We lose placement time whenever operators change tape feeders one by one at the line. We want a feeder exchange cart: a trolley that carries a full set of feeders with their reels, is loaded away from the line, and docks at the placement machine.

1. Volume is 150 carts a year. Works cost is at most 3,000 euros each, with at most 20,000 euros of tooling.
2. It holds 20 feeders, 100 kg in all, at 21 mm pitch within 0.05 mm. With the cart empty, their seats lie in one plane within 0.1 mm.
3. Each feeder has a T foot (neck 9.1 mm, flange 12.6 x 3 mm) and a nose pin for a 4 mm notch. Its hook closes on an 8 mm bar, 341 mm behind the nose stop and 12.5 mm below the seat. Its plug is 12.2 x 9.2 mm, centred 44.5 mm below the seat.
4. Each feeder has one EIA-481 reel, 178 or 330 mm, for tape up to 16 mm; 20 kg in all. 382 mm reels may need a manual adjustment.
5. The machine has two upright 16 mm stop pins and, 146.3 mm nearer the operator, two 12 mm lift pins, each pair 470 mm apart. Its lift arms need 25 mm of height. They raise the feeders 40 mm, to seats 867.5 mm above the floor, and lower them again. Floors may be 4 mm low.
6. Power (24 V, 3 A), data and earth come through a size 10B plug. At most 5% of the voltage is lost before a feeder.
7. Static drains to earth, docked or not.
8. One person pushes it with up to 200 N, forward or sideways. Loaded, it stands on a 10 degree slope.
9. Empty mass is at most 90 kg.
10. It parks within 850 x 1,100 mm, with reels, cable and castor swing included.
11. Worn feeder guides can be replaced singly, on site.

---

I take x across the cart, y toward the machine and z up from the floor. The cart, feeders and reels come to about 210 kg, or 2,100 N on the castors. The other loads are 1,000 N on the feeder table, 200 N on the reel rods and 200 N at the handle. The machine does the lifting, so the cart needs no drive of its own. It needs a table that can rise, and a way to bring that table to the machine's pins.

**A table that rises, on a cart that must follow it**

The simplest table would lie loose on pads. But the docking push runs from the handle through the frame and the table into the stop pins, and loose pads pass that on only by friction. So the table is guided by two 25 mm shafts in flanged ball bushes, 330 mm apart. Four shafts would be stiffer but give four bores to line up. Ball bushes suit a table that must follow the arms down by its own weight.

Parked, the table stands on three urethane-padded stops, not on the bushes. Collars end the stroke at 49 mm: 40 for the lift, 4 for a low floor and 5 for the frame's tolerances.

Two hardened inserts under the table meet the machine. The left one has a 90 degree vee and a 12.03 mm bore. The right one has a flat and a slot 2 mm longer than the bore, so an error of up to 1 mm in the 470 mm spacing cannot jam the pins. The lift pins stand at y = 140 and the middle of the seating face is at 130, so a load centred there sits within 10 mm of the pins and the shafts do little more than guide.

The vee must be able to shift the cart sideways. Two fixed castors would run straighter in the aisle but would resist that shift, so all four castors swivel and brake.

**Twenty slots at 21 mm**

Guides milled from the table itself would be soft, and one worn slot would scrap the table. I use separate hardened guides, screwed on from above. Full-length rails would add about 3 kg of steel (188 mm x 100 mm² x 21 pieces). Instead, each boundary between slots gets a short pointed block at the rear and an 83 mm rail at the front.

Both are 11.8 mm wide at the lips, which leaves 9.2 mm for the 9.1 mm neck. The lips stand 3.1 mm above the seat, over a 3 mm flange. The rails' 8 mm webs sit in 8.03 mm grooves, cut in the same set-up as the other slot features, so the pitch comes from one machine zero.

Height comes from a ground C45 plate, 5.5 mm thick, let 3 mm into the table. Its 20 degree ramp starts 0.5 mm below the table's face, so the foot cannot catch on it. A nitrided comb at the front stops each nose, with a 4 mm notch for its pin. The latch bar is carried by lugs every 63 mm, between slots, with 8 mm free behind it for the hook.

The table is 20 mm aluminium, 17 mm under the seat. Stress is no issue: 1,000 N spread over 420 mm between pins 470 mm apart gives 65 N m, or about 4 MPa. Sag decides the thickness. By 5WL³/384EI it is about 0.15 mm. A 15 mm table would save 2.5 kg but sag about 0.4 mm.

**Reels wider than the slots**

A reel for 16 mm tape is up to 22.4 mm wide, so it cannot stand at 21 mm pitch. Two rows, one behind the other, would keep the pitch. But 660 mm of reels behind the sockets makes the cart about 1,300 mm long with the front castor swing, against 1,100 allowed. One row at 24 mm pitch fits. The outermost tape then moves 28.5 mm sideways on its way to its feeder.

One millimetre stainless dividers leave 23 mm clear. A 330 reel turns on its rim on two rows of dissipative spacers. A 178 reel drops between them onto the rear row and a lower rod. A spring of about 19 N presses the stack together and lets the dividers yield.

**Frame and handle**

Two 5 mm steel channels carry the castors. The castors' pivots are 635 mm apart, but with 38 mm of trail the wheels can stand 711 mm apart. Half the load in the middle then gives 1,050 x 711 / 4 = 187 N m. A flat 5 mm plate of the same 155 mm width would see about 289 MPa, above the 235 MPa yield. With flanges 28 mm deep it is about 90 MPa. Deeper flanges would soon meet the brake pedals, which pass 3 mm below them.

Two square tubes join the channels at the front. At the rear, the side plates and reel rods do that. Aluminium uprights, 6 mm thick, reach back under the table and hold the 20 mm head plate with the bushes and stops. In steel they would weigh 10.0 kg instead of 3.5 and put the cart 4 kg over its limit.

Each handle leg is held at its foot by one bolt or knob and would swing round it, so a gusset runs from each upright to the tube's tip. A 330 reel passes 27 mm under the grip bar. For 382 reels the bar's clamps slide 150 mm forward.

**Making 150 a year**

The tooling limit settles most processes. Channels, panels, bridge and covers are laser-cut and bent. Table, guides and inserts are milled; round parts are turned or sawn from stock sizes. Only the 3,000 feeder sockets and 9,000 spacers a year get injection moulds, and they need draft and even walls. The 600 clamp halves get a wax die. The cable ring, cable clip and service socket, one of each per cart, are printed in nylon.

I buy the castors, ball bushes, hardened shafting, stops, pins, plug, gland and screws.

**Order of assembly**

Weld and coat the base, then fit rails and castors. Build the reel stack aside and close it in between the side plates. Add uprights, gussets, panels, head plate and stops. Complete the table aside and lower it onto the stops. Slide the bushes up the shafts, which line them up, and only then screw them fast and fit the collars. The handle, cable and board cover come last.

**Check against the brief**

1. Cost and tooling: not costed, which is to be done before release. Bent sheet, stock sections and only two moulds and one wax die serve them.
2. Twenty slots: met. Their 100 kg: met, with about 4 MPa in the table (yield 240), 90 in the channels (yield 235) and, on an even floor, some 52 kg on each castor, rated for 100; reckoned on three castors, as for uneven floors, it is 70. Pitch within 0.05 mm and seats within 0.1 mm: to be measured. The neck's play alone lets a foot shift 0.05 mm either way, so the notches must hold the pitch; the buyer is to give the nose pin's size.
3. Feeder interfaces: sizes met, with the bar 341 mm behind the stop and 12.5 mm below the seat, and the sockets 44.5 mm below it. The play is only 0.1 mm at the neck and above the flange, so every slot is to be gauged.
4. Reels: sizes met, 23 mm clear for 22.4. Whether the thin dividers stay flat enough for that is to be tested. Their 20 kg: met, as even 200 N at the middle of one 14 mm rod gives 117 MPa (yield 190).
5. Docking: sizes met, with 32 mm for the arms, 49 mm of stroke and raised seats at 867.5 mm. On a floor 4 mm low the arms sit 4 mm higher in their gap, so they need 29 mm of it and 44 mm of stroke. A gap of 28 mm would be 1 mm short there, and a stroke of 45 mm would leave only 1 mm for the frame's tolerances. Whether the arms rest low enough to clear the inserts, and the stroke, are to be measured. How easily the vee shifts the loaded cart is to be tested.
6. Plug: met, size 10B with power, data and earth. Voltage: the cable loses about 0.1 V of the 1.2 V allowed (2 m of 1 mm² copper at 3 A). The board is to be tested.
7. Static: bonding leads, bare contact pads and conductive castors give the path. Its resistance is to be tested.
8. Push: the grip bar sees about 62 MPa (200 N at mid-span). With the bar moved forward, a sideways push puts about 96 N on each gusset's tip, or 42 MPa in its 24 x 4 mm nose. The joints are to be tested, and whether 200 N starts and steers the loaded cart. Slope: with the centre of mass taken at 700 mm and the wheels trailing inward, the cart tips at about 16 degrees. Brake hold is to be tested.
9. Mass: met in the model, 87.3 kg against 90. With steel uprights it would be 94 kg; aluminium ones of the same 6 mm weigh 3.5 kg instead of 10.0. That is only 2.7 kg under the limit, so the first cart is to be weighed. How far the handle gives on the softer uprights is to be tested.
10. Parking: met, about 767 x 975 mm with 382 reels, against 850 x 1,100.
11. Guides: met for the blocks and rails, which unscrew singly from above. The 3 mm locating pins between them are pressed in and have to be pulled. If that fails on site, their holes must go through the table, to drive them out from below with the table lifted off, as the head plate lies only 44 mm under it.

Some weak spots stay open. Nothing damps the table, so it comes down only as gently as the arms. The stops stand well in from the table's sides, so a one-sided load can lean on the bushes; its size is to be worked out. Under full load the seat sags more than its empty flatness. Whether that suits the machine, and how fast its arms lower the table, must be asked of the buyer. Large reels stick out behind the frame, and the cable loop sticks out at the left. Four swivel castors let the cart wander in an aisle. Tape wider than 16 mm needs the stack rebuilt with a divider left out.

design.py (build123d, millimetres) builds the pieces and their assembly, and ends with product, the parts list, where each made piece names the folder of its shop programs. Its other words: bodies: what moves as one, the first standing still; joins: how the copies of a body hold; joints: a tree, each at 0 in the pose drawn; after: joints that move first; holds_by: the pair that keeps a setting, or hand, or load; stops: copies that meet at the end of a range; rolls: how it runs on the floor; springs: their two ends; cables: drawn only; order: each copy with the way it comes from, and how far; show: about six seconds of the product at work; along: threaded on before the wire is fixed; carries: the load of its use; yearly: how many are made in a year; spec: the ratings, loads, sizes and flows of such a product; harnesses: wires and cables with their ends, holds and runs, cut to length. Part 1 of 2:

FILE: design.py
"""Feeder exchange cart, 20 slots. The machine end is +y, the handle end -y."""
from math import cos, radians, sin, sqrt, tan

from build123d import *


X, Y, Z = Vector(1, 0, 0), Vector(0, 1, 0), Vector(0, 0, 1)
SIDES = (-1, 1)
UP = (Align.CENTER, Align.CENTER, Align.MIN)
DOWN = (Align.CENTER, Align.CENTER, Align.MAX)
THREAD = {3: 0.5, 4: 0.7, 5: 0.8, 6: 1, 8: 1.25, 10: 1.5}
CORE = {3: 2.5, 4: 3.3, 5: 4.2, 6: 5, 8: 6.8, 10: 8.5}
CLEAR = {3: 3.4, 4: 4.5, 5: 5.5, 6: 6.6, 8: 9}
SINK, SUNK = {3: 6.8, 4: 9.6, 5: 11.8, 8: 18.6}, 0.3  # heads from M4 up lie below their faces
PRESS = {3: 2.98, 8: 7.97}  # reamed for m6 dowels

# Slots
PITCH, SLOTS = 21, 20
GUIDE_X = [(i - SLOTS / 2) * PITCH for i in range(SLOTS + 1)]
SLOT_X = [x + PITCH / 2 for x in GUIDE_X[:-1]]

# Base
CASTOR_H, CASTOR_T, WHEEL_D, TRAIL = 155, 3, 125, 38  # all four swivel, so that the docking vee can shift the cart sideways
CASTOR_X, REAR_Y, FRONT_Y = 242, -195, 440
CASTOR_HOLES = [(a * 22.5, b * 37.5) for a in SIDES for b in SIDES]
CHANNEL_X, CHANNEL_W, CHANNEL_H, CHANNEL_T = 254, 155, 28, 5
CHANNEL_Y, TOE = (-272, 495), 20
BASE_Z = CASTOR_H + CHANNEL_T
BEAM, BEAM_WALL, BEAM_L, BEAM_Y = 40, 3, 530, (365, FRONT_Y)
BAY = 315  # half the width between the side plates
RUNNER_W, RUNNER_H, RUNNER_Y, FLUTE_W, FLUTE = 35, 20, (-280, 485), 8, 2
RUNNER_X, RUNNER_TOP = BAY - RUNNER_W / 2, BASE_Z + RUNNER_H
BASE_SCREW_Y, SIDE_SCREW_Y = (-260, -60, 170, 400), (-235, -85, 90, 230, 350, 425)

# Support frame
UPRIGHT_T, UPRIGHT_Y = 6, (287, 440)
INNER = BAY - UPRIGHT_T
UPRIGHT_SCREWS = [(y, z) for y in (302, 425) for z in (225, 325)]
ANGLE, ANGLE_T, ANGLE_L, ANGLE_Y = 25, 3, 54, UPRIGHT_Y[0]
ANGLE_GAUGE, ANGLE_DOWN, ANGLE_SIDE = 14, 18, 6
PANEL_T, PANEL_Y, PANEL_DEPTH, PANEL_Z = 1.5, 320, 25, (183, 342, 743)
PANEL_GAUGE, PANEL_END, PANEL_LIP, PANEL_SEAM = 16, 30, 10, 1
HEAD_T, HEAD_Y, HEAD_Z, HEAD_SCREW_Y = 20, (45, 245), 761, (100, 165, 230)
UPRIGHT_ARM = [(UPRIGHT_Y[1], 690), (360, HEAD_Z + 5), (85, HEAD_Z + 5), (85, 735), (UPRIGHT_Y[0], 600)]  # it reaches under the table

# Lift
LIFT, SHAFT_D, SHAFT_FIT, SHAFT_THREAD, SHAFT_PASS = 40, 25, 25.03, 19, 30
STROKE = LIFT + 9  # the collars stay clear of the bushes at working height, also on a low floor
SHAFTS = [(s * 165, 195) for s in SIDES]
STOPS = [*[(s * 165, 60) for s in SIDES], (0, 230)]  # the parked table stands on these three, not on its bushes
FLANGE_D, FLANGE_T, FLANGE_HUB, FLANGE_L, FLANGE_FLOOR = 65, 10, 38, 28, 6
SPIGOT_D, SPIGOT_L, SPIGOT_BORE = 24.9, 3, 25
BUSH_D, BUSH_L, BUSH_FLANGE, BUSH_GRIP, BUSH_Z = 40, 112, 8, 2.9, HEAD_Z - HEAD_T
BUSH_HOLES = [(25.5, 0), (0, 25.5), (-25.5, 0), (0, -25.5)]
COLLAR_D, COLLAR_T = 38, 8

# Table; raised, it brings the feeders' pick ends to a board line of 900
TABLE_W, TABLE_T, TABLE_Y, TABLE_Z = 574, 20, (-33, 290), 825
UNDER, EDGE_Z = TABLE_Z - TABLE_T, TABLE_Z - TABLE_T / 2
SHAFT_Z = BUSH_Z - BUSH_L - STROKE
SHAFT_L = UNDER - FLANGE_FLOOR - SHAFT_Z
RECESS, RECESS_PLAY = 3, 0.4  # the seat plate and the rails' webs are let into the table
SEAT_W, SEAT_T, SEAT_Y, SEAT_R, RAMP_H, RAMP_SLOPE = 536, 5.5, (46, 232), 5, 3, 20
SEAT_SCREWS = [(x, 153) for x in (-247, -107, 65, 205)]
SEAT_NOTCH_X = (-147, -5, 137)
PIN_D, PIN_Y, PIN_DEPTH, SLIP = 3, 70, 12, 0.03
GUIDE_H, POCKET_D, POCKET = 12, 7.5, 4.4  # rails and blocks, and the pockets of their screw heads
RAIL_W, RAIL_L, RAIL_NOSE, RAIL_LEAD, RAIL_HOLES = 11.8, 83, 3, 2, (-11, -47)
WEB_W, LIP_Z = 8, SEAT_T - RECESS + 3.1  # rails and blocks hold down the feeder's T foot: neck 9.1, flange 12.6 x 3
BLOCK_Y, BLOCK_DOWELS, DOWEL_DEPTH = -1, (-10, 15), 5
BLOCK_HUB = RAIL_W / 2
BLOCK_FLANK = [(1.2, -29), (3.5, -13), (3.5, -8), (BLOCK_HUB, -4), (BLOCK_HUB, 4), (3, 8), (3, 20)]
COMB_L, COMB_T, COMB_H, NOTCH_W, NOTCH_H, NOTCH_LEAD = 456, 14.8, 40, 4, 8, 1.5
NOTCH_X = [SLOT_X[0] - PITCH, *SLOT_X, SLOT_X[-1] + PITCH]
COMB_SCREW_X, COMB_DOWEL_X = [SLOT_X[i] for i in (0, 6, 13, 19)], [SLOT_X[3], SLOT_X[16]]
CHEEK_T, CHEEK_H, CHEEK_X, CHEEK_Y = 16, 40, 277, (-28, 322)
CHEEK_SCREW_Y, CHEEK_POCKET_D, CHEEK_POCKET = (25, 150, 275), 11, 6.5
CLIP_SCREW_Y, SPARE_Y, ARM_SCREW_Y = (0, 13), (92, 195), (304, 314)
CHEEK_TOP, CLIP_T = TABLE_Z + CHEEK_H, 10

# Docking
INSERT_W, INSERT_L, INSERT_T, INSERT_X, INSERT_DOWEL = 56, 170, 12, 235, 8
INSERT_SCREWS, INSERT_DOWELS = [(0, -45), (0, -115)], [(0, -30), (0, -130)]
STOP_PIN, VEE, VEE_R = 16, 15, 6  # a vee and a flat stop the cart on the machine's 16 mm pins
LIFT_PIN, LIFT_PIN_Y, LIFT_PIN_LEAD, LIFT_PIN_SLOT = 12, -150, 3, 2  # the 12 mm pins of its lift arms rise into a bore and a slot, under the loaded table's centre of mass

# Bridge
BRIDGE_W, BRIDGE_T, BRIDGE_Y, BRIDGE_H, BRIDGE_KNEE, BRIDGE_LEAN = 570, 3, 339, 76, 45, 18
BRIDGE_SCREW_Z, ARM_T = (25, 35), 5
SCALE_T, SCALE_H, TICK_W, TICK_L = 1, 8, 0.15, 4

# Latch bar
STRIP_X, STRIP_T, LUG_W, LUG_H = (-224, 248), 6, 8, 16
LUG_X = [GUIDE_X[0] + 3 * PITCH * i for i in range(8)]
STRIP_SCREW_X = [x + 14 for x in LUG_X[::2]]
BAR_D, BAR_OUT = 8, 18  # a feeder's hook has 8 behind the bar and 6 below

# Sockets and backplane
BRACKET_T, BRACKET_X, BRACKET_Y, BRACKET_H = 1.5, (-236, 246), -57, 46
BRACKET_SCREWS = [(x, -20) for x in SLOT_X[1::6]]
SOCKET_Z, SOCKET_W, SOCKET_H, SOCKET_L, KEY_W, KEY_H = UNDER - 22, 17, 14, 21.5, 6, 5
SERVICE_X, SERVICE_W, WINDOW_PLAY = 227, 26, 0.5
PEG_D, PEG_HOLE, PEGS, LAMP, LAMP_HOLE = 2, 2.1, [(s * 7.5, 1) for s in SIDES], (SERVICE_X, -13.5), 6
PEG_HOLES = [(x + a, b) for x in (*SLOT_X, SERVICE_X) for a, b in PEGS]
STANDOFF_L, BOARD_T, BOARD_X, BOARD_Z = 5, 1.6, (-216, 242), (-20, 17.5)
BOARD_HOLES = [(x, z) for x in GUIDE_X[::4] for z in (-15, 12.5)]
BOARD_Y = BRACKET_Y + STANDOFF_L + BOARD_T
COVER_T, COVER_Y, COVER_H, COVER_LIP = 1.5, (TABLE_Y[0], 22), 60, 18
COVER_X, COVER_SEAM = (-TABLE_W / 2 - COVER_T, 248), -214
COVER_SCREWS = [(x, COVER_Y[1] + 10) for x in (-228, -190, 20, 230)]
COVER_END_Y = (-20, 8)  # screws in the table's edge take a pull on the cable
CABLE_D, GLAND_D, GLAND_L, GLAND = 14, 25, 62, (-240, -5, UNDER - COVER_H)
RING, RING_WAY, RING_BORE, RING_T = Vector(-276, 18, 612), Vector(0.6, -0.3, 0.75), 18, 8
TABLE_EARTH, BRACKET_EARTH = (SLOT_X[2], 5, UNDER), (-227, BRACKET_Y, UNDER - 15)
FRAME_EARTH, FOOT_EARTH, BASE_EARTH = (-INNER, 302, 355), (-INNER, 385, 270), (-220, BEAM_Y[0], BASE_Z + BEAM)

# Reel bay; places are (y, z); the stainless rods are cold-drawn bar
# EIA-481 reels to 22.4 wide: 330 turns on the first two stack rods, 178 drops between them onto the second and the tie rod
LANE, SIDE_T = 24, 3
DIVIDER_X = [(i - SLOTS / 2) * LANE for i in range(SLOTS + 1)]
SIDE_OUTLINE = [(-268, BASE_Z), (UPRIGHT_Y[1], BASE_Z), (UPRIGHT_Y[1], 340), (297, 340), (274, 362), (85, 362),
                (-90, 324), (-322, 295), (-322, 240)]
THICK_D, THICK_RODS = 16, [(261, 346), (-81, 309)]
THIN_D, THIN_RODS = 10, [(91, 349), (-54, 319)]
STACK_D, STACK_RODS = 14, [(-105, 294), (-308, 284), (-42, 272)]
TIE_D, TIE_ROD = 12, (-143, 239)
DIVIDER_T, DIVIDER_RIM, DIVIDER_CREST, DIVIDER_HEEL = 1, 11, [(-140, 322), (-280, 315)], [(-240, 210), (-150, 210)]
SPACER_D, SLEEVE_D, SLEEVE_WALL, YIELD = 20, 18, 1.5, 4
STACK = DIVIDER_X[-1] + DIVIDER_T / 2
SLEEVE_L, TIE_L = BAY - STACK, 2 * STACK + YIELD
SPRING_D, SPRING_WIRE, SPRING_COILS, SPRING_FREE = 19, 1.6, 10, 92

# The plug hangs on its cable and leans on the first thin rod
PLUG_T, PLUG_W, PLUG_H, PLUG_NECK = 43, 73, 72, 40
PLUG = Pos(-102, *THIN_RODS[0]) * Pos(0, -(PLUG_W + THIN_D) / 2, 20) * Rot(0, -45, 0)

# Handle: its legs lean inward from the ends of the rear stack rod
# A 330 reel passes under the grip bar; for 382 reels the tees are clamped 150 further forward
TUBE_D, GRIP_D, TUBE_WALL, BEND_R = 25, 22, 1.5, 75
TOP_SLOPE, TOP_L, LEG_SLOPE, LEG_LEAN, LEG_L, GRIP_AT = 15, 290, 88, 8, 335, 72
TIP_SCREW, TIP_BOLT, FOOT_BOLT = 19, 10, 14  # from the tube's ends
CUP_D, CUP_FLATS, CUP_BORE, CUP_H, CUP_FLOOR = 35, 32, 25.2, 32, 8
FOOT_X = BAY + SIDE_T + CUP_FLATS / 2
HANDLE_X = FOOT_X - LEG_L * sin(radians(LEG_LEAN))
TOP_WAY, LEG_RISE = Y.rotate(Axis.X, TOP_SLOPE), Y.rotate(Axis.X, LEG_SLOPE) * cos(radians(LEG_LEAN))
LEG_WAY = {s: LEG_RISE - X * s * sin(radians(LEG_LEAN)) for s in SIDES}
TOP_UP = X.cross(TOP_WAY)
FOOT_PIN = Vector(0, *STACK_RODS[1])
KNEE = FOOT_PIN + LEG_RISE * LEG_L
TIP, GRIP = KNEE + TOP_WAY * TOP_L, KNEE + TOP_WAY * GRIP_AT
TIP_PIN = TIP - TOP_WAY * TIP_BOLT
CONE_D, CONE_TIP, CONE_RIM, CONE_L = 20, 11, 2, 13
STAY_T, STAY_Y, STAY_Z, STAY_NOSE, STAY_BENDS = 4, (-38, 316), (380, 700), 24, (-2, 274)
STAY_X = HANDLE_X - TUBE_D / 2 - CONE_L
STAY_CRANK = [Vector(x - STAY_T / 2, y) for x, y in zip((STAY_X, INNER), STAY_BENDS)]
STAY_SCREWS, RING_AT = [(304, z) for z in (395, 540, 685)], (52, 642)
BUNG_D, BUNG_L, BUNG_HEAD, BUNG_THREAD = 21.7, 26, 5, 8
TEE_D, TEE_BRANCH, TEE_W, TEE_L, TEE_GAP, TEE_BOLT, TEE_SEAT, TEE_BOSS, TEE_SPOT = 33, 29, 30, 62, 0.6, 20, 28, 11, 14
GRIP_L = int(2 * (HANDLE_X - TEE_SEAT))


def at(place, way=Z):
    """A place whose z axis points along way."""
    return Plane(place, z_dir=way).location


def drill(places, way, d, depth):
    with Locations(*[at(p, way) for p in places]):
        Cylinder(d / 2, depth, align=UP, mode=Mode.SUBTRACT)


def tap(places, way, m, depth):
    """Blind threads, drilled three pitches deeper."""
    drill(places, way, m, depth)
    drill(places, way, CORE[m], depth + 3 * THREAD[m])


def countersink(places, way, m, depth):
    drill(places, way, CLEAR[m], depth)
    with Locations(*[at(p, way) for p in places]):
        Cone(SINK[m] / 2, 0, SINK[m] / 2, align=UP, mode=Mode.SUBTRACT)


def span(u, v, mode=Mode.ADD):
    """A rectangle between two pairs of limits."""
    with Locations((sum(u) / 2, sum(v) / 2)):
        Rectangle(abs(u[1] - u[0]), abs(v[1] - v[0]), mode=mode)


def about(width):
    return -width / 2, width / 2


def fold(plane, middle, t, limits):
    """Sheet along a middle line, bent at an inside radius of t, between limits on the plane's normal."""
    normals = [Z.cross(Vector(b) - Vector(a)).normalized() for a, b in zip(middle, middle[1:])]
    corners = list(zip(middle, normals[:1] + normals, normals + normals[-1:]))
    skins = [(Vector(p) + (a + b) * s * t / 2 / (1 + a.dot(b)), s * a.cross(b).Z) for s in SIDES for p, a, b in corners[::-s]]
    with BuildSketch(plane.offset(limits[0]), mode=Mode.PRIVATE) as section:
        Polygon(*[p for p, _ in skins], align=None)
        for p, inside in skins:
            if abs(inside) > 0.01:
                fillet(section.vertices().sort_by_distance(p)[0], t if inside > 0 else 2 * t)
    extrude(section.sketch, limits[1] - limits[0], dir=plane.z_dir)


def trough(limits, h, t):
    """The middle line of a U that stands on 0."""
    a, b = limits[0] + t / 2, limits[1] - t / 2
    return [(a, h), (a, t / 2), (b, t / 2), (b, h)]


# ---- Base and support frame

def make_channel(side):
    flat = CHANNEL_W - 4 * CHANNEL_T
    with BuildPart() as p:
        fold(Plane.XZ, [(x, -z) for x, z in trough(about(CHANNEL_W), CHANNEL_H, CHANNEL_T)], CHANNEL_T, (-CHANNEL_Y[1], -CHANNEL_Y[0]))
        with BuildSketch() as toe:
            span(about(flat), (CHANNEL_Y[0] - TOE, CHANNEL_Y[0]))
            chamfer(toe.vertices().group_by(Axis.Y)[0], 10)
        extrude(amount=-CHANNEL_T)
        drill([(side * (CASTOR_X - CHANNEL_X) + a, y + b, 0) for y in (REAR_Y, FRONT_Y) for a, b in CASTOR_HOLES], -Z, CLEAR[8], CHANNEL_T)
        drill([(side * (RUNNER_X - CHANNEL_X), y, 0) for y in BASE_SCREW_Y], -Z, CLEAR[6], CHANNEL_T)
    return p.part


def make_left_channel():
    return make_channel(-1)


def make_right_channel():
    return make_channel(1)


def make_cross_beam():
    with BuildPart() as p:
        with BuildSketch(Plane.YZ):
            RectangleRounded(BEAM, BEAM, 2 * BEAM_WALL)
            RectangleRounded(BEAM - 2 * BEAM_WALL, BEAM - 2 * BEAM_WALL, BEAM_WALL, mode=Mode.SUBTRACT)
        extrude(amount=BEAM_L / 2, both=True)
        drill([(BASE_EARTH[0], 0, BEAM / 2)], -Z, 4, BEAM_WALL)  # M4
    return p.part


def make_runner():
    with BuildPart() as p:
        with BuildSketch():
            span(about(RUNNER_W), RUNNER_Y)
        extrude(amount=RUNNER_H)
        with BuildSketch(Plane.XY.offset(RUNNER_H)):
            span(about(FLUTE_W), RUNNER_Y)
        extrude(amount=-FLUTE, mode=Mode.SUBTRACT)
        tap([(0, y, 0) for y in BASE_SCREW_Y], Z, 6, 12.5)
        tap([(0, ANGLE_Y + s * ANGLE_DOWN, RUNNER_H) for s in SIDES], -Z, 5, 14)
        drill([(-RUNNER_W / 2, y, RUNNER_H / 2) for y in SIDE_SCREW_Y], X, 6, RUNNER_W)  # M6 through: it serves either side
    return p.part


def make_foot_angle():
    with BuildPart() as p:
        with BuildSketch(Plane.XZ):
            span((0, ANGLE), (0, ANGLE_T))
            span((0, ANGLE_T), (0, ANGLE))
        extrude(amount=ANGLE_L / 2, both=True)
        drill([(INNER - RUNNER_X, s * ANGLE_DOWN, 0) for s in SIDES], Z, CLEAR[5], ANGLE_T)
        drill([(0, s * ANGLE_SIDE, ANGLE_GAUGE) for s in SIDES], X, CLEAR[5], ANGLE_T)
    return p.part


def panel_screws(low, high):
    return [(PANEL_Y + PANEL_GAUGE, z) for z in (low + PANEL_END, high - PANEL_END)]


PANEL_SCREWS = panel_screws(*PANEL_Z[:2]) + panel_screws(*PANEL_Z[1:])
ANGLE_SCREWS = [(ANGLE_Y + s * ANGLE_SIDE, RUNNER_TOP + ANGLE_GAUGE) for s in SIDES]
HEAD_SCREWS = [(y, HEAD_Z - HEAD_T / 2) for y in HEAD_SCREW_Y]
SIDE_SCREWS = [(y, BASE_Z + RUNNER_H / 2) for y in SIDE_SCREW_Y]
RODS = THICK_RODS + THIN_RODS
SHAFT_BOLTS = [(x + a, y + b) for x, y in SHAFTS for a, b in BUSH_HOLES]


def make_upright():
    holes = {4: [*PANEL_SCREWS, FRAME_EARTH[1:], FOOT_EARTH[1:]], 5: ANGLE_SCREWS, 6: UPRIGHT_SCREWS + STAY_SCREWS, CLEAR[8]: HEAD_SCREWS}
    with BuildPart() as p:
        with BuildSketch(Plane.YZ.shift_origin((0, 0, -RUNNER_TOP))) as s:
            Polygon(*[(y, RUNNER_TOP) for y in UPRIGHT_Y], *UPRIGHT_ARM, align=None)
            span((ANGLE_Y - ANGLE_L / 2, UPRIGHT_Y[0]), (RUNNER_TOP, RUNNER_TOP + ANGLE))
            fillet(s.vertices(), 4)
            for d, places in holes.items():
                with Locations(*places):
                    Circle(d / 2, mode=Mode.SUBTRACT)
        extrude(amount=UPRIGHT_T / 2, both=True)
    return p.part


def make_panel(height):
    """A shallow pan, lying on its face."""
    with BuildPart() as p:
        fold(Plane.XZ, trough(about(2 * INNER), PANEL_DEPTH, PANEL_T), PANEL_T, about(height - PANEL_SEAM - 4 * PANEL_T))
        fold(Plane.YZ, trough(about(height - PANEL_SEAM), PANEL_LIP, PANEL_T), PANEL_T, about(2 * INNER - 4 * PANEL_T))
        drill([(-INNER, s * (height / 2 - PANEL_END), PANEL_GAUGE) for s in SIDES], X, CLEAR[4], 2 * INNER)
    return p.part


def make_lower_panel():
    return make_panel(PANEL_Z[1] - PANEL_Z[0])


def make_upper_panel():
    return make_panel(PANEL_Z[2] - PANEL_Z[1])


def make_head_plate():
    with BuildPart() as p:
        with BuildSketch():
            span(about(2 * INNER), HEAD_Y)
        extrude(amount=-HEAD_T)
        drill(SHAFTS, -Z, SHAFT_PASS, HEAD_T)
        drill(STOPS, -Z, 10, HEAD_T)  # M10
        tap([(x, y, -HEAD_T) for x, y in SHAFT_BOLTS], Z, 5, 12)
        for side in SIDES:
            tap([(side * INNER, y, -HEAD_T / 2) for y in HEAD_SCREW_Y], X * -side, 8, 22)
    return p.part


def make_lift_shaft():  # from shafting that is sold hardened and ground
    with BuildPart() as p:
        Cylinder(SHAFT_D / 2, SHAFT_L, align=UP)
        chamfer(p.edges().filter_by(GeomType.CIRCLE), 1)
        tap([(0, 0, 0)], Z, 8, SHAFT_THREAD)
        tap([(0, 0, SHAFT_L)], -Z, 8, SHAFT_THREAD)
    return p.part


def make_shaft_flange():
    with BuildPart() as p:
        Cylinder(FLANGE_D / 2, FLANGE_T, align=UP)
        Cylinder(FLANGE_HUB / 2, FLANGE_L, align=UP)
        Cylinder(SPIGOT_D / 2, SPIGOT_L, align=DOWN)
        drill([(0, 0, FLANGE_FLOOR)], Z, SHAFT_FIT, FLANGE_L)
        countersink([(0, 0, -SPIGOT_L)], Z, 8, FLANGE_L)
        drill(BUSH_HOLES, Z, CLEAR[6], FLANGE_T)
    return p.part


def make_shaft_collar():
    with BuildPart() as p:
        Cylinder(COLLAR_D / 2, COLLAR_T, align=UP)
        chamfer(p.edges().sort_by(Axis.Z)[-1], 1)
        Hole(CLEAR[8] / 2)
    return p.part


# ---- Feeder table

RAIL_SCREWS = [(x, TABLE_Y[1] + y) for x in GUIDE_X for y in RAIL_HOLES]
BLOCK_SCREWS = [(x, BLOCK_Y) for x in GUIDE_X]
BLOCK_PINS = [(x, BLOCK_Y + y) for x in GUIDE_X for y in BLOCK_DOWELS]
CHEEK_SCREWS = [(s * CHEEK_X, y) for s in SIDES for y in CHEEK_SCREW_Y]


def on_inserts(holes):
    return [(s * INSERT_X + x, TABLE_Y[1] + y) for s in SIDES for x, y in holes]


def seat_outline(play=0):
    with BuildSketch(mode=Mode.PRIVATE) as s:
        with Locations((0, sum(SEAT_Y) / 2)):
            RectangleRounded(SEAT_W + 2 * play, SEAT_Y[1] - SEAT_Y[0] + 2 * play, SEAT_R + play)
    return s.face()


def make_table():
    def below(places):
        return [(place[0], place[1], -TABLE_T) for place in places]

    with BuildPart() as p:
        with BuildSketch() as s:
            span(about(TABLE_W), TABLE_Y)
            fillet(s.vertices(), 2)
        extrude(amount=-TABLE_T)
        with BuildSketch():
            add(seat_outline(RECESS_PLAY))
            with Locations(*[(x, TABLE_Y[1] - RAIL_L / 2) for x in GUIDE_X]):
                Rectangle(WEB_W + SLIP, RAIL_L)
        extrude(amount=-RECESS, mode=Mode.SUBTRACT)
        tap(BLOCK_SCREWS, -Z, 4, 10)
        tap(RAIL_SCREWS + SEAT_SCREWS, -Z, 4, RECESS + 11)
        drill([(x, PIN_Y) for x in GUIDE_X], -Z, PRESS[PIN_D], PIN_DEPTH + 1)
        drill(BLOCK_PINS, -Z, PRESS[PIN_D], DOWEL_DEPTH + 2)
        # The underside and the edges
        drill(below(SHAFTS), Z, SPIGOT_BORE, SPIGOT_L + 1)
        tap(below(SHAFT_BOLTS), Z, 6, 12)
        drill(below(CHEEK_SCREWS), Z, CLEAR[6], TABLE_T)
        drill(below(CHEEK_SCREWS), Z, CHEEK_POCKET_D, CHEEK_POCKET)
        drill(below(on_inserts(INSERT_DOWELS)), Z, PRESS[INSERT_DOWEL], 11)
        tap(below(on_inserts(INSERT_SCREWS)), Z, 6, 12)
        tap(below([*BRACKET_SCREWS, *COVER_SCREWS, TABLE_EARTH]), Z, 4, 10)
        tap([(x, TABLE_Y[0], -TABLE_T / 2) for x in STRIP_SCREW_X], Y, 5, 12)
        tap([(x, TABLE_Y[1], -TABLE_T / 2) for x in COMB_SCREW_X], -Y, 5, 12)
        drill([(x, TABLE_Y[1], -TABLE_T / 2) for x in COMB_DOWEL_X], -Y, PRESS[INSERT_DOWEL], 11)
        tap([(-TABLE_W / 2, y, -TABLE_T / 2) for y in COVER_END_Y], X, 4, 10)
    return p.part


def make_seat_plate():
    """Its ramp starts below the table's face; cut back round the rails, it lifts straight off."""
    y = SEAT_Y[0]
    with BuildPart() as p:
        with BuildSketch():
            add(seat_outline())
            span(about(SLOTS * PITCH + RAIL_W + 2), (TABLE_Y[1] - RAIL_L - 1, SEAT_Y[1]), Mode.SUBTRACT)
            with Locations(*[(x, y) for x in SEAT_NOTCH_X]):
                Rectangle(6, 18, mode=Mode.SUBTRACT)
        extrude(amount=SEAT_T)
        with BuildSketch(Plane.YZ):
            Polygon((y, SEAT_T - RAMP_H), (y + RAMP_H / tan(radians(RAMP_SLOPE)), SEAT_T), (y, SEAT_T), align=None)
        extrude(amount=SEAT_W, both=True, mode=Mode.SUBTRACT)
        drill([(x, PIN_Y) for x in GUIDE_X], Z, CLEAR[PIN_D], SEAT_T)
        countersink([(*place, SEAT_T) for place in SEAT_SCREWS], -Z, 4, SEAT_T)
    return p.part


def undercut():
    """Leaves a guide's web, with a lip on each side."""
    with Locations(*[(s * (WEB_W + RAIL_W) / 2, 0, LIP_Z) for s in SIDES]):
        Box(RAIL_W, 2 * RAIL_L, GUIDE_H, align=DOWN, mode=Mode.SUBTRACT)


def make_guide_rail():
    with BuildPart() as p:
        with BuildSketch(Plane.XY.offset(-RECESS)) as s:
            span(about(RAIL_W), (-RAIL_L, 0))
            chamfer(s.vertices().group_by(Axis.Y)[0], RAIL_LEAD)
        extrude(amount=RECESS + GUIDE_H)
        undercut()
        split(bisect_by=Plane((0, -RAIL_L, GUIDE_H - RAIL_NOSE), z_dir=Y + Z))  # it leads the foot under the lips
        holes = [(0, y, GUIDE_H) for y in RAIL_HOLES]
        drill(holes, -Z, CLEAR[4], RECESS + GUIDE_H)
        drill(holes, -Z, POCKET_D, POCKET)
    return p.part


def make_guide_block(grinding_stock=0):
    flank = [(x + grinding_stock * (x == BLOCK_HUB), y) for x, y in BLOCK_FLANK]
    with BuildPart() as p:
        with BuildSketch() as s:
            Polygon(*flank, *[(-x, y) for x, y in reversed(flank)], align=None)
            fillet([v for v in s.vertices() if abs(v.Y) == 8], 5.5)  # the necks beside the hub
        extrude(amount=GUIDE_H)
        undercut()
        drill([(0, 0, GUIDE_H)], -Z, CLEAR[4], GUIDE_H)
        drill([(0, 0, GUIDE_H)], -Z, POCKET_D, POCKET)
        drill([(0, y) for y in BLOCK_DOWELS], Z, PIN_D + SLIP, DOWEL_DEPTH)
    return p.part


def make_front_stop():
    with BuildPart() as p:
        with BuildSketch(Plane.XZ):
            span(about(COMB_L), (0, COMB_H))
            with Locations(*[(x, COMB_H - NOTCH_H / 2) for x in NOTCH_X]):
                Rectangle(NOTCH_W, NOTCH_H, mode=Mode.SUBTRACT)
        extrude(amount=-COMB_T)
        with BuildSketch(Plane.XY.offset(COMB_H)):
            with Locations(*[(x, 0) for x in NOTCH_X]):
                RegularPolygon(NOTCH_W / 2 + NOTCH_LEAD, 4)
        extrude(amount=-NOTCH_H, mode=Mode.SUBTRACT)
        drill([(x, 0, TABLE_T / 2) for x in COMB_SCREW_X], Y, CLEAR[5], COMB_T)
        drill([(x, 0, TABLE_T / 2) for x in COMB_DOWEL_X], Y, INSERT_DOWEL + SLIP, COMB_T)
    return p.part


def make_insert(front, slot):
    with BuildPart() as p:
        with BuildSketch() as s:
            Polygon(*[(x, -INSERT_L) for x in about(INSERT_W)], *front, align=None)
            fillet([v for v in s.vertices() if v.X != 0], 2)
            for root in [v for v in s.vertices() if v.X == 0]:
                fillet(root, VEE_R)
            with Locations((0, LIFT_PIN_Y)):
                if slot:
                    SlotCenterToCenter(slot, LIFT_PIN + SLIP, mode=Mode.SUBTRACT)
                else:
                    Circle((LIFT_PIN + SLIP) / 2, mode=Mode.SUBTRACT)
        extrude(amount=INSERT_T)
        chamfer(p.faces().sort_by(Axis.Z)[0].inner_wires()[0].edges(), LIFT_PIN_LEAD)
        drill(INSERT_SCREWS, Z, CLEAR[6], INSERT_T)
        drill(INSERT_SCREWS, Z, CHEEK_POCKET_D, CHEEK_POCKET)  # the lift arm passes under the screws' heads
        drill(INSERT_DOWELS, Z, INSERT_DOWEL + SLIP, INSERT_T)
    return p.part


def make_docking_insert(vee=VEE):
    return make_insert([(INSERT_W / 2, 0), (vee, 0), (0, -vee), (-vee, 0), (-INSERT_W / 2, 0)], 0)


def make_slotted_insert():
    return make_insert([(-x, STOP_PIN / 2 * (sqrt(2) - 1) - VEE) for x in about(INSERT_W)], LIFT_PIN_SLOT)


def make_cheek():
    with BuildPart() as p:
        with BuildSketch():
            span(about(CHEEK_T), CHEEK_Y)
        extrude(amount=CHEEK_H)
        tap([(0, y) for y in CHEEK_SCREW_Y], Z, 6, 14)
        tap([(0, y, CHEEK_H) for y in CLIP_SCREW_Y + SPARE_Y + ARM_SCREW_Y], -Z, 4, 11)
    return p.part


def make_bridge_arm():
    back = (BRIDGE_T + ARM_T) / 2
    with BuildPart() as p:
        fold(Plane.YZ, [(ARM_SCREW_Y[0] - BRIDGE_Y - 7, ARM_T / 2), (back, ARM_T / 2), (back, BRIDGE_SCREW_Z[1] + 7)], ARM_T, about(CHEEK_T))
        drill([(0, y - BRIDGE_Y) for y in ARM_SCREW_Y], Z, CLEAR[4], ARM_T)
        drill([(0, BRIDGE_T / 2, z) for z in BRIDGE_SCREW_Z], Y, 4, ARM_T)  # M4
    return p.part


def make_bridge():
    end, arm = BRIDGE_W / 2, CHEEK_X - CHEEK_T / 2 - 1
    relief = 2 * ARM_T + 1  # it clears the bends of the arms
    lower_edge = [(end, relief), (arm, relief), (arm, 1), (228, 1), (228, 8), (214, 8), (214, 36), (207, 36), (207, 30),
                  (-228, 30), (-257, 2), (-arm, 2), (-arm, relief), (-end, relief)]
    with BuildPart() as p:
        fold(Plane.YZ, [(0, 0), (0, BRIDGE_KNEE), (-BRIDGE_LEAN, BRIDGE_KNEE + BRIDGE_LEAN), (-BRIDGE_LEAN, BRIDGE_H)], BRIDGE_T, about(BRIDGE_W))
        with BuildSketch(Plane.XZ):
            Polygon((-end, 0), (end, 0), *lower_edge, align=None)
        extrude(amount=BRIDGE_T, both=True, mode=Mode.SUBTRACT)
        drill([(s * CHEEK_X, -BRIDGE_T / 2, z) for s in SIDES for z in BRIDGE_SCREW_Z], Y, CLEAR[4], BRIDGE_T)
    return p.part


def make_slot_scale():
    with BuildPart() as p:
        Box(SLOTS * PITCH, SCALE_H, SCALE_T, align=UP)
        with Locations(*[(x, 0, SCALE_T) for x in SLOT_X]):
            Box(TICK_W, TICK_L, 0.3, align=DOWN, mode=Mode.SUBTRACT)
    return p.part


def make_latch_strip():
    """It lies on its back; the lugs stand between the slots and cradle the bar."""
    with BuildPart() as p:
        with BuildSketch(Plane.XZ):
            span(STRIP_X, (0, STRIP_T))
            with Locations(*[(x, LUG_H / 2) for x in LUG_X]):
                Rectangle(LUG_W, LUG_H)
        extrude(amount=TABLE_T / 2, both=True)
        drill([(STRIP_X[0], 0, BAR_OUT)], X, BAR_D, STRIP_X[1] - STRIP_X[0])
        drill([(x, 0) for x in LUG_X], Z, 3, LUG_H)  # M3
        countersink([(x, 0, STRIP_T) for x in STRIP_SCREW_X], -Z, 5, STRIP_T)
    return p.part


def make_latch_bar():
    with BuildPart() as p:
        with BuildSketch(Plane.YZ.offset(STRIP_X[0])):
            Circle(BAR_D / 2)
        extrude(amount=STRIP_X[1] - STRIP_X[0])
        countersink([(x, 0, BAR_D / 2) for x in LUG_X], -Z, 3, BAR_D)
    return p.part


def make_cable_clip():  # its jaws take a rubber lead to the service socket
    y = CHEEK_Y[0]
    with BuildPart() as p:
        with BuildSketch(Plane.XY.offset(CLIP_T)) as s:
            Polygon((-8, y), (-8, y - 44), (19, y - 44), (19, y - 32), (8, y - 12), (8, y), align=None)
            fillet(s.vertices(), 2)
            with Locations((5.5, y - 35)):
                Circle(CABLE_D / 2, mode=Mode.SUBTRACT)
                Trapezoid(CABLE_D + 3, 10, 75, align=(Align.CENTER, Align.MAX), mode=Mode.SUBTRACT)
        extrude(amount=-28)
        with BuildSketch():
            span(about(CHEEK_T), (y - 4, CLIP_SCREW_Y[1] + 7))
        extrude(amount=CLIP_T)
        drill([(0, y) for y in CLIP_SCREW_Y], Z, CLEAR[4], CLIP_T)
    return p.part


# ---- Sockets and backplane

def make_socket_bracket():
    t, z = BRACKET_T, SOCKET_Z - UNDER
    face, floor = BRACKET_Y + t / 2, t / 2 - BRACKET_H
    with BuildPart() as p:
        fold(Plane.YZ, [(BRACKET_SCREWS[0][1] + 8, -t / 2), (face, -t / 2), (face, floor), (TABLE_Y[0], floor)], t, BRACKET_X)
        with BuildSketch(Plane.XZ.offset(-BRACKET_Y)):
            with Locations(*[(x, z) for x in SLOT_X]):
                Rectangle(SOCKET_W + WINDOW_PLAY, SOCKET_H + WINDOW_PLAY)
                Rectangle(KEY_W + WINDOW_PLAY, (SOCKET_H + WINDOW_PLAY) / 2 + KEY_H, align=(Align.CENTER, Align.MIN))
            with Locations((SERVICE_X, z)):
                Rectangle(SERVICE_W + WINDOW_PLAY, SOCKET_H + WINDOW_PLAY)
        extrude(amount=-t, mode=Mode.SUBTRACT)
        drill([(x, BRACKET_Y, z + up) for x, up in BOARD_HOLES], Y, 4.2, t)
        drill([(LAMP[0], BRACKET_Y, z + LAMP[1])], Y, LAMP_HOLE, t)
        drill([Vector(BRACKET_EARTH) - Z * UNDER], Y, 5.4, t)
        drill(BRACKET_SCREWS, -Z, CLEAR[4], t)
    return p.part


def shroud(width, length):
    """Two pegs set it on the board round 2 x 3 contacts of 2.54 pitch; its flared bore guides the plug onto them."""
    flange, wall, lead, draft = STANDOFF_L - BRACKET_T - 0.2, 2, 1.2, 0.6
    with BuildSketch(mode=Mode.PRIVATE) as body:
        RectangleRounded(width, SOCKET_H, 1)
    extrude(body.sketch, length, taper=draft)
    for grow, depth, taper in ((0, length, draft), (lead, 2 * lead, 45)):
        with BuildSketch(Plane((0, 0, length), X, -Z), mode=Mode.PRIVATE) as bore:
            RectangleRounded(width - 2 * (wall - grow), SOCKET_H - 2 * (wall - grow), 1 + 1.5 * grow)
        extrude(bore.sketch, depth, taper=taper, mode=Mode.SUBTRACT)
    with BuildSketch(mode=Mode.PRIVATE) as floor:
        span(about(width + 3), (-SOCKET_H / 2 - 1.5, SOCKET_H / 2 + 1))
        Rectangle(8.6, 6, mode=Mode.SUBTRACT)
    extrude(floor.sketch, -flange)
    with Locations(*[(*peg, -flange) for peg in PEGS]):
        Cylinder(PEG_D / 2, BOARD_T, align=DOWN)


def make_feeder_socket():  # it takes the feeder's 12.2 x 9.2 plug, whose six flat lands meet the spring pins
    with BuildPart() as p:
        shroud(SOCKET_W, SOCKET_L)
        with BuildSketch():
            span(about(KEY_W), (SOCKET_H / 2 - 1, SOCKET_H / 2 + KEY_H))
        extrude(amount=12, taper=1)
        with Locations((0, SOCKET_H / 2 + 1.9, 4)):  # for the plug's guide pin
            Cone(1.4, 1.7, 8, align=UP, mode=Mode.SUBTRACT)
    return p.part


def make_service_socket():
    with BuildPart() as p:
        shroud(SERVICE_W, 12)
        with Locations((-7, 3 - SOCKET_H / 2)):  # this rib lets the plug in one way up only
            Box(3, 3, 10, align=UP)
    return p.part


def make_backplane():
    with BuildPart() as p:
        with BuildSketch():
            span(BOARD_X, BOARD_Z)
        extrude(amount=BOARD_T)
        drill(BOARD_HOLES, Z, 3.2, BOARD_T)
        drill(PEG_HOLES, Z, PEG_HOLE, BOARD_T)
    return p.part


def make_cover(side):
    """The box under the table, on one side of its seam."""
    t, top = COVER_T, COVER_H - COVER_T / 2
    with BuildPart() as p:
        fold(Plane.YZ, [*trough(COVER_Y, COVER_H, t)[:3], (COVER_Y[1] - t / 2, top), (COVER_Y[1] + COVER_LIP, top)], t,
             (COVER_X[0] + 2 * t, COVER_X[1] - 2 * t))
        fold(Plane.XZ, [(COVER_X[0] + t / 2, COVER_H + COVER_LIP), *trough(COVER_X, COVER_H, t)[1:]], t, (2 * t - COVER_Y[1], -COVER_Y[0] - 2 * t))
        with BuildSketch(Plane.XZ.offset(-COVER_Y[0])):  # open toward the socket bracket
            span((BRACKET_X[0] - 0.5, COVER_X[1]), (COVER_H - BRACKET_H - 0.5, COVER_H))
        extrude(amount=-t, mode=Mode.SUBTRACT)
        drill([GLAND[:2]], Z, GLAND_D + 0.5, t)
        drill([(x, y, COVER_H) for x, y in COVER_SCREWS], -Z, CLEAR[4], t)
        drill([(COVER_X[0], y, COVER_H + TABLE_T / 2) for y in COVER_END_Y], X, CLEAR[4], t)
        split(bisect_by=Plane((COVER_SEAM + side / 4, 0, 0), z_dir=X * side))
    return p.part


def make_gland_box():  # it stays on the table with the cable when the cover comes off
    return make_cover(-1)


def make_board_cover():
    return make_cover(1)


# ---- Reel bay

def make_side_plate():
    with BuildPart() as p:
        with BuildSketch(Plane.YZ.shift_origin((0, 0, -BASE_Z))) as s:
            Polygon(*SIDE_OUTLINE, align=None)
            fillet(s.vertices(), 8)
            with Locations(*RODS):
                Circle(CLEAR[5] / 2, mode=Mode.SUBTRACT)
            with Locations(*SIDE_SCREWS, *UPRIGHT_SCREWS, *STACK_RODS):
                Circle(CLEAR[6] / 2, mode=Mode.SUBTRACT)
        extrude(amount=SIDE_T / 2, both=True)
    return p.part


def make_rod(d, length, m=5):
    with BuildPart() as p:
        Cylinder(d / 2, length, align=UP)
        tap([(0, 0, 0)], Z, m, 3 * m - 1)
        tap([(0, 0, length)], -Z, m, 3 * m - 1)
    return p.part


def make_thick_rod():
    return make_rod(THICK_D, 2 * BAY)


def make_thin_rod():
    return make_rod(THIN_D, 2 * BAY)


def make_stack_rod():
    return make_rod(STACK_D, 2 * BAY, 6)


def make_tie_rod():
    return make_rod(TIE_D, TIE_L)


def make_divider():
    with BuildPart() as p:
        with BuildSketch(Plane.YZ.shift_origin((0, -TIE_ROD[0], -TIE_ROD[1]))):
            Polygon(STACK_RODS[0], *DIVIDER_CREST, STACK_RODS[1], *DIVIDER_HEEL, STACK_RODS[2], align=None)
            offset(amount=DIVIDER_RIM)
            with Locations(*STACK_RODS):
                Circle(STACK_D / 2 + 0.15, mode=Mode.SUBTRACT)
            with Locations(TIE_ROD):
                Circle(TIE_D / 2 + 0.15, mode=Mode.SUBTRACT)
        extrude(amount=DIVIDER_T / 2, both=True)
    return p.part


def make_spacer():
    with BuildPart() as p:
        Cone(SPACER_D / 2 + 0.2, SPACER_D / 2, LANE - DIVIDER_T, align=UP)
        Cone(STACK_D / 2 + 0.35, STACK_D / 2 + 0.15, LANE - DIVIDER_T, align=UP, mode=Mode.SUBTRACT)
    return p.part


def make_tube(d, wall, length):
    with BuildPart() as p:
        Cylinder(d / 2, length, align=UP)
        Hole(d / 2 - wall)
    return p.part


def make_long_sleeve():
    return make_tube(SLEEVE_D, SLEEVE_WALL, SLEEVE_L)


def make_short_sleeve():
    """Its end play takes up the tolerances of the stack."""
    return make_tube(SLEEVE_D, SLEEVE_WALL, SLEEVE_L - YIELD)


def make_stack_spring():
    return make_tube(SPRING_D, SPRING_WIRE, SLEEVE_L)


# ---- Handle

def make_handle_tube(side):
    leg = LEG_WAY[side]
    tip, foot = TIP - KNEE, leg * -(LEG_L + FOOT_BOLT)
    with BuildPart() as p:
        with BuildLine():
            FilletPolyline(foot, (0, 0, 0), tip, radius=BEND_R)
        with BuildSketch(Plane(foot, x_dir=leg.cross(X + Y), z_dir=leg)):
            Circle(TUBE_D / 2)
            Circle(TUBE_D / 2 - TUBE_WALL, mode=Mode.SUBTRACT)
        sweep()
        drill([pin - X * TUBE_D for pin in (TIP_PIN - KNEE, leg * -LEG_L)], X, CLEAR[6], 2 * TUBE_D)
        drill([tip - TOP_WAY * TIP_SCREW], TOP_UP, CLEAR[3], TUBE_D)
    return p.part


def make_left_handle_tube():
    return make_handle_tube(-1)


def make_right_handle_tube():
    return make_handle_tube(1)


def make_grip_bar():
    return make_tube(GRIP_D, TUBE_WALL, GRIP_L)


def make_tee_half():
    """One screw draws two halves onto both tubes; a gap stays between the halves."""
    with BuildPart() as p:
        Cylinder(TEE_D / 2, TEE_W, rotation=(90, 0, 0))
        with BuildSketch(Plane.YZ):
            Circle(TEE_BRANCH / 2)
        extrude(amount=TEE_L)
        drill([(0, -TEE_W, 0)], Y, TUBE_D, 2 * TEE_W)
        drill([(TEE_SEAT, 0, 0)], X, GRIP_D, TEE_L)
        drill([(TEE_BOLT, 0, TEE_BOSS)], Z, TEE_SPOT, TEE_D)
        drill([(TEE_BOLT, 0, 0)], Z, CLEAR[6], TEE_D)
        split(bisect_by=Plane.XY.offset(TEE_GAP))
    return p.part


def make_tube_bung():
    with BuildPart() as p:
        Cylinder(TUBE_D / 2, BUNG_HEAD, align=DOWN)
        fillet(p.edges().sort_by(Axis.Z)[0], BUNG_HEAD - 1)
        Cylinder(BUNG_D / 2, BUNG_L, align=UP)
        chamfer(p.edges().sort_by(Axis.Z)[-1], 1)
        drill([(-TUBE_D / 2, 0, TIP_BOLT)], X, 6, TUBE_D)  # M6
        tap([(0, BUNG_D / 2, TIP_SCREW)], -Y, 3, BUNG_THREAD)
    return p.part


def make_cone():
    with BuildPart() as p:
        Cylinder(CONE_D / 2, CONE_RIM, align=UP)
        with Locations((0, 0, CONE_RIM)):
            Cone(CONE_D / 2, CONE_TIP / 2, CONE_L - CONE_RIM, align=UP)
        Hole(CLEAR[6] / 2)
    return p.part


def stay_plane(side):
    """The middle of a stay's slanting part: x runs forward from its first bend, y up."""
    a, b = [Vector(side * p.X, p.Y) for p in STAY_CRANK]
    return Plane(a, b - a, (b - a).cross(Z))


def make_stay(side):
    """A gusset, cranked inward from the upright to the handle's tip."""
    a, b = STAY_CRANK
    run, nose = (b - a).length, STAY_Z[1] - STAY_NOSE
    with BuildPart() as p:
        fold(Plane.XY, [(side * x, y) for x, y in ((a.X, STAY_Y[0]), (a.X, a.Y), (b.X, b.Y), (b.X, STAY_Y[1]))], STAY_T, STAY_Z)
        with BuildSketch(stay_plane(side)):
            Polygon((2 * STAY_Y[0], STAY_Z[0]), (run - STAY_T, STAY_Z[0]), (STAY_T, nose), (2 * STAY_Y[0], nose), align=None)
            if side < 0:
                with Locations(RING_AT):
                    Circle(2)  # M4
        extrude(amount=STAY_NOSE, both=True, mode=Mode.SUBTRACT)
        drill([TIP_PIN, *[(0, *place) for place in STAY_SCREWS]], X * side, CLEAR[6], BAY)
    return p.part


def make_left_stay():
    return make_stay(-1)


def make_right_stay():
    return make_stay(1)


RING_OUT = -stay_plane(-1).z_dir
RING_PIN = stay_plane(-1).from_local_coords(RING_AT) + RING_OUT * STAY_T / 2


def make_cable_ring():
    """The umbilical slides through it as the table rises."""
    foot = Plane(RING_PIN - RING, z_dir=RING_OUT)
    eye = foot.to_local_coords(Vector())
    with BuildPart() as p:
        with BuildSketch(foot):
            SlotCenterPoint((eye.X / 2, eye.Y / 2), (0, 0), 12)
        extrude(amount=RING_T)
        with Locations(at((0, 0, 0), RING_WAY)):
            Cylinder(RING_BORE / 2 + 2.5, 9)
            Cylinder(RING_BORE / 2, 60, mode=Mode.SUBTRACT)
        drill([foot.origin], RING_OUT, CLEAR[4], RING_T)
    return p.part


def make_foot_cup():
    """One flat seats on the side plate, the other takes the bolt."""
    pin, way = Z * (CUP_FLOOR + FOOT_BOLT), X.rotate(Axis.Y, LEG_LEAN)
    with BuildPart() as p:
        Cylinder(CUP_D / 2, CUP_H, align=UP)
        fillet(p.edges().sort_by(Axis.Z)[0], CUP_FLOOR)
        drill([(0, 0, CUP_FLOOR)], Z, CUP_BORE, CUP_H)
        drill([pin - way * CUP_D], way, CLEAR[6], 2 * CUP_D)
        for s in SIDES:
            split(bisect_by=Plane(pin - way * s * CUP_FLATS / 2, z_dir=way * s))
    return p.part


# ---- Bought parts

def hexagon(across, z, height, mode=Mode.ADD):
    with BuildSketch(Plane.XY.offset(z), mode=Mode.PRIVATE) as s:
        RegularPolygon(across / 2, 6, major_radius=False)
    extrude(s.sketch, height, mode=mode)


def make_cap_screw(m, length):  # ISO 4762
    head, key = {4: (7, 3), 5: (8.5, 4), 6: (10, 5), 8: (13, 6)}[m]
    with BuildPart() as p:
        Cylinder(head / 2, m, align=UP)
        Cylinder(m / 2, length, align=DOWN)
        hexagon(key, m, -m / 2, Mode.SUBTRACT)
    return p.part


def make_button_screw(m, length):  # ISO 7380
    head, key = {3: (5.7, 2), 4: (7.6, 2.5), 5: (9.5, 3), 6: (10.5, 4)}[m]
    with BuildPart() as p:
        Cylinder(head / 2, 0.55 * m, align=UP)
        fillet(p.edges().sort_by(Axis.Z)[-1], 0.45 * m)
        Cylinder(m / 2, length, align=DOWN)
        hexagon(key, 0.55 * m, -0.35 * m, Mode.SUBTRACT)
    return p.part


def make_sunk_screw(m, length):  # ISO 10642
    with BuildPart() as p:
        Cone(m / 2, 1.12 * m, 0.62 * m, align=DOWN)
        Cylinder(m / 2, length, align=DOWN)
        hexagon({3: 2, 4: 2.5, 5: 3, 8: 5}[m], 0, -0.4 * m, Mode.SUBTRACT)
    return p.part


def make_bolt(m, length):  # ISO 4017
    across, height = {6: (10, 4), 8: (13, 5.3)}[m]
    with BuildPart() as p:
        hexagon(across, 0, height)
        Cylinder(m / 2, length, align=DOWN)
    return p.part


def make_nut(m, across, height, collar=0):
    with BuildPart() as p:
        hexagon(across, 0, height)
        Cylinder(0.45 * across, height + collar, align=UP)
        Hole(m / 2)
    return p.part


def make_washer(bore, d, t):
    return make_tube(d, (d - bore) / 2, t)


def make_dowel(d, length):  # ISO 2338, ISO 8734
    with BuildPart() as p:
        Cylinder(d / 2, length, align=UP)
        chamfer(p.edges().filter_by(GeomType.CIRCLE), d / 10)
    return p.part


def make_clinch_nut():
    with BuildPart() as p:
        Cylinder(7.9 / 2, 2, align=UP)
        Cylinder(5.4 / 2, 0.9, align=DOWN)
        Hole(2)
    return p.part


def make_beam_plug():
    with BuildPart() as p:
        with BuildSketch():
            RectangleRounded(BEAM - 1, BEAM - 1, 2 * BEAM_WALL)
        extrude(amount=4)
        with BuildSketch():
            RectangleRounded(BEAM - 2 * BEAM_WALL, BEAM - 2 * BEAM_WALL, BEAM_WALL)
            Rectangle(BEAM - 4 * BEAM_WALL, BEAM - 4 * BEAM_WALL, mode=Mode.SUBTRACT)
        extrude(amount=-15)
    return p.part


def make_ball_bush():
    with BuildPart() as p:
        Cylinder(31, BUSH_FLANGE, align=UP)
        Cylinder(BUSH_D / 2, BUSH_L, align=UP)
        Hole(SHAFT_D / 2 + 0.02)
        drill(BUSH_HOLES, Z, CLEAR[5], BUSH_FLANGE)
        drill([(*place, BUSH_GRIP) for place in BUSH_HOLES], Z, 9, BUSH_FLANGE)
    return p.part


def make_down_stop():
    with BuildPart() as p:
        Cylinder(8, 6, align=DOWN)
        hexagon(17, -6, -7)
        Cylinder(5, 63, align=DOWN)
    return p.part


def make_swivel_plate():
    with BuildPart() as p:
        Box(70, 95, CASTOR_T, align=DOWN)
        drill(CASTOR_HOLES, -Z, CLEAR[8], CASTOR_T)
        Cylinder(28, 10, align=DOWN)
        Cylinder(7, 16, align=DOWN)
    return p.part


def make_swivel_fork():
    axle = WHEEL_D / 2 - CASTOR_H
    with BuildPart() as p:
        with Locations((0, 0, -10)):
            Cylinder(30, 6, align=DOWN)
        Hole(7.05)
        with BuildSketch(Plane.YZ.offset(-22), Plane.YZ.offset(19)):
            Polygon((-20, -16), (-TRAIL - 14, axle), (-TRAIL + 14, axle), (20, -16), align=None)
            with Locations((-TRAIL, axle)):
                Circle(14)
        extrude(amount=3, dir=X)
        with Locations(at((0, -TRAIL, axle), X)):
            Cylinder(6, 52)
        fold(Plane.YZ, [(-15, -27), (-70, -27), (-105, -44), (-128, -44)], 2, about(38))
    return p.part


def make_wheel():
    with BuildPart() as p:
        Cylinder(WHEEL_D / 2, 32)
        fillet(p.edges().filter_by(GeomType.CIRCLE), 7)
        for s in SIDES:
            drill([(0, 0, s * 10)], Z * s, 90, 6)
        Cylinder(16, 37.6)
        Hole(6.05)
    return p.part


def make_gland():
    with BuildPart() as p:
        Cylinder(13.5, 20, align=DOWN)
        Cylinder(8.5, GLAND_L, align=DOWN)
        for i in range(7):
            with Locations((0, 0, 6 * i - GLAND_L)):
                Cylinder(9.5 + 0.4 * i, 3.5, align=UP)
        hexagon(29, 0, -6)
        Cylinder(GLAND_D / 2, 9, align=UP)
        Hole(CABLE_D / 2)
    return p.part


def make_plug():
    with BuildPart() as p:
        Box(PLUG_T, PLUG_W, PLUG_H, align=DOWN)
        fillet(p.edges(), 2.5)
        with Locations((0, 0, -PLUG_H)):
            Box(PLUG_T - 8, PLUG_W - 8, 8, align=UP, mode=Mode.SUBTRACT)
        hexagon(32, 0, 8)
        Cylinder(14, PLUG_NECK - 10, align=UP)
        with Locations((0, 0, PLUG_NECK)):  # the bell mouth of its cable clamp
            Cone(12, 18, 10, align=DOWN)
    return p.part


def make_knob():
    with BuildPart() as p:
        with BuildSketch(Plane.XY.offset(6)):
            Circle(12.5)
            with PolarLocations(15, 6):
                Circle(4.5, mode=Mode.SUBTRACT)
        extrude(amount=12)
        Cylinder(6, 22, align=UP)
        Cylinder(3, 50, align=DOWN)
    return p.part


def copies(piece, places, way=Z):
    return [at(place, way) * piece for place in places]


def both_sides(piece, x, places, outward=1):
    """Copies at (y, z) places on the left and the right, their axes across the cart."""
    return [at((s * x, y, z), X * s * outward) * piece for s in SIDES for y, z in places]


def on_handles(piece, place, way, inward=0):
    return [Plane(place + X * s * (HANDLE_X - inward), x_dir=X, z_dir=way).location * piece for s in SIDES]

CASTOR_BOLTS = [(s * CASTOR_X + a, y + b) for y in (REAR_Y, FRONT_Y) for s in SIDES for a, b in CASTOR_HOLES]
SWIVELS = [(s * CASTOR_X, y, CASTOR_H) for y in (REAR_Y, FRONT_Y) for s in SIDES]
AXLES = [(x, y - TRAIL, WHEEL_D / 2) for x, y, _ in SWIVELS]
EARTHS = [(Vector(p), way) for p, way in ((TABLE_EARTH, -Z), (BRACKET_EARTH, -Y), (FRAME_EARTH, X), (FOOT_EARTH, X), (BASE_EARTH, Z))]
TOOTHED, LUG = 0.5, 0.8  # under an earth screw: a washer that bites through the finish, and a ring terminal
LUGS = [p + way * TOOTHED for p, way in EARTHS]

if __name__ == "__main__":
    angle, cup, tee, earth = make_foot_angle(), make_foot_cup(), make_tee_half(), make_button_screw(4, 6)
    assembly = Compound(children=[
        Pos(-CHANNEL_X, 0, BASE_Z) * make_left_channel(),  # Left channel-1
        Pos(CHANNEL_X, 0, BASE_Z) * make_right_channel(),  # Right channel-1
        *copies(make_cross_beam(), [(0, y, BASE_Z + BEAM / 2) for y in BEAM_Y]),  # Cross beam
        *both_sides(make_beam_plug(), BEAM_L / 2, [(y, BASE_Z + BEAM / 2) for y in BEAM_Y]),  # Beam plug
        *copies(make_swivel_plate(), SWIVELS),  # Swivel plate
        *copies(make_swivel_fork(), SWIVELS),  # Swivel fork
        *copies(make_wheel(), AXLES[:2], X),  # Rear wheel
        *copies(make_wheel(), AXLES[2:], X),  # Front wheel
        *copies(make_bolt(8, 20), [(*p, BASE_Z) for p in CASTOR_BOLTS]),  # Castor bolt
        *copies(make_nut(8, 13, 6.8, 2.4), [(*p, CASTOR_H - CASTOR_T) for p in CASTOR_BOLTS], -Z),  # Castor nut
        *copies(make_runner(), [(s * RUNNER_X, 0, BASE_Z) for s in SIDES]),  # Runner
        *copies(make_cap_screw(6, 16), [(s * RUNNER_X, y, CASTOR_H) for s in SIDES for y in BASE_SCREW_Y], -Z),  # Base screw
        *copies(make_side_plate(), [(s * (BAY + SIDE_T / 2), 0, BASE_Z) for s in SIDES]),  # Side plate
        *both_sides(make_button_screw(6, 16), BAY + SIDE_T, SIDE_SCREWS),  # Side screw
        *copies(make_upright(), [(s * (BAY - UPRIGHT_T / 2), 0, RUNNER_TOP) for s in SIDES]),  # Upright
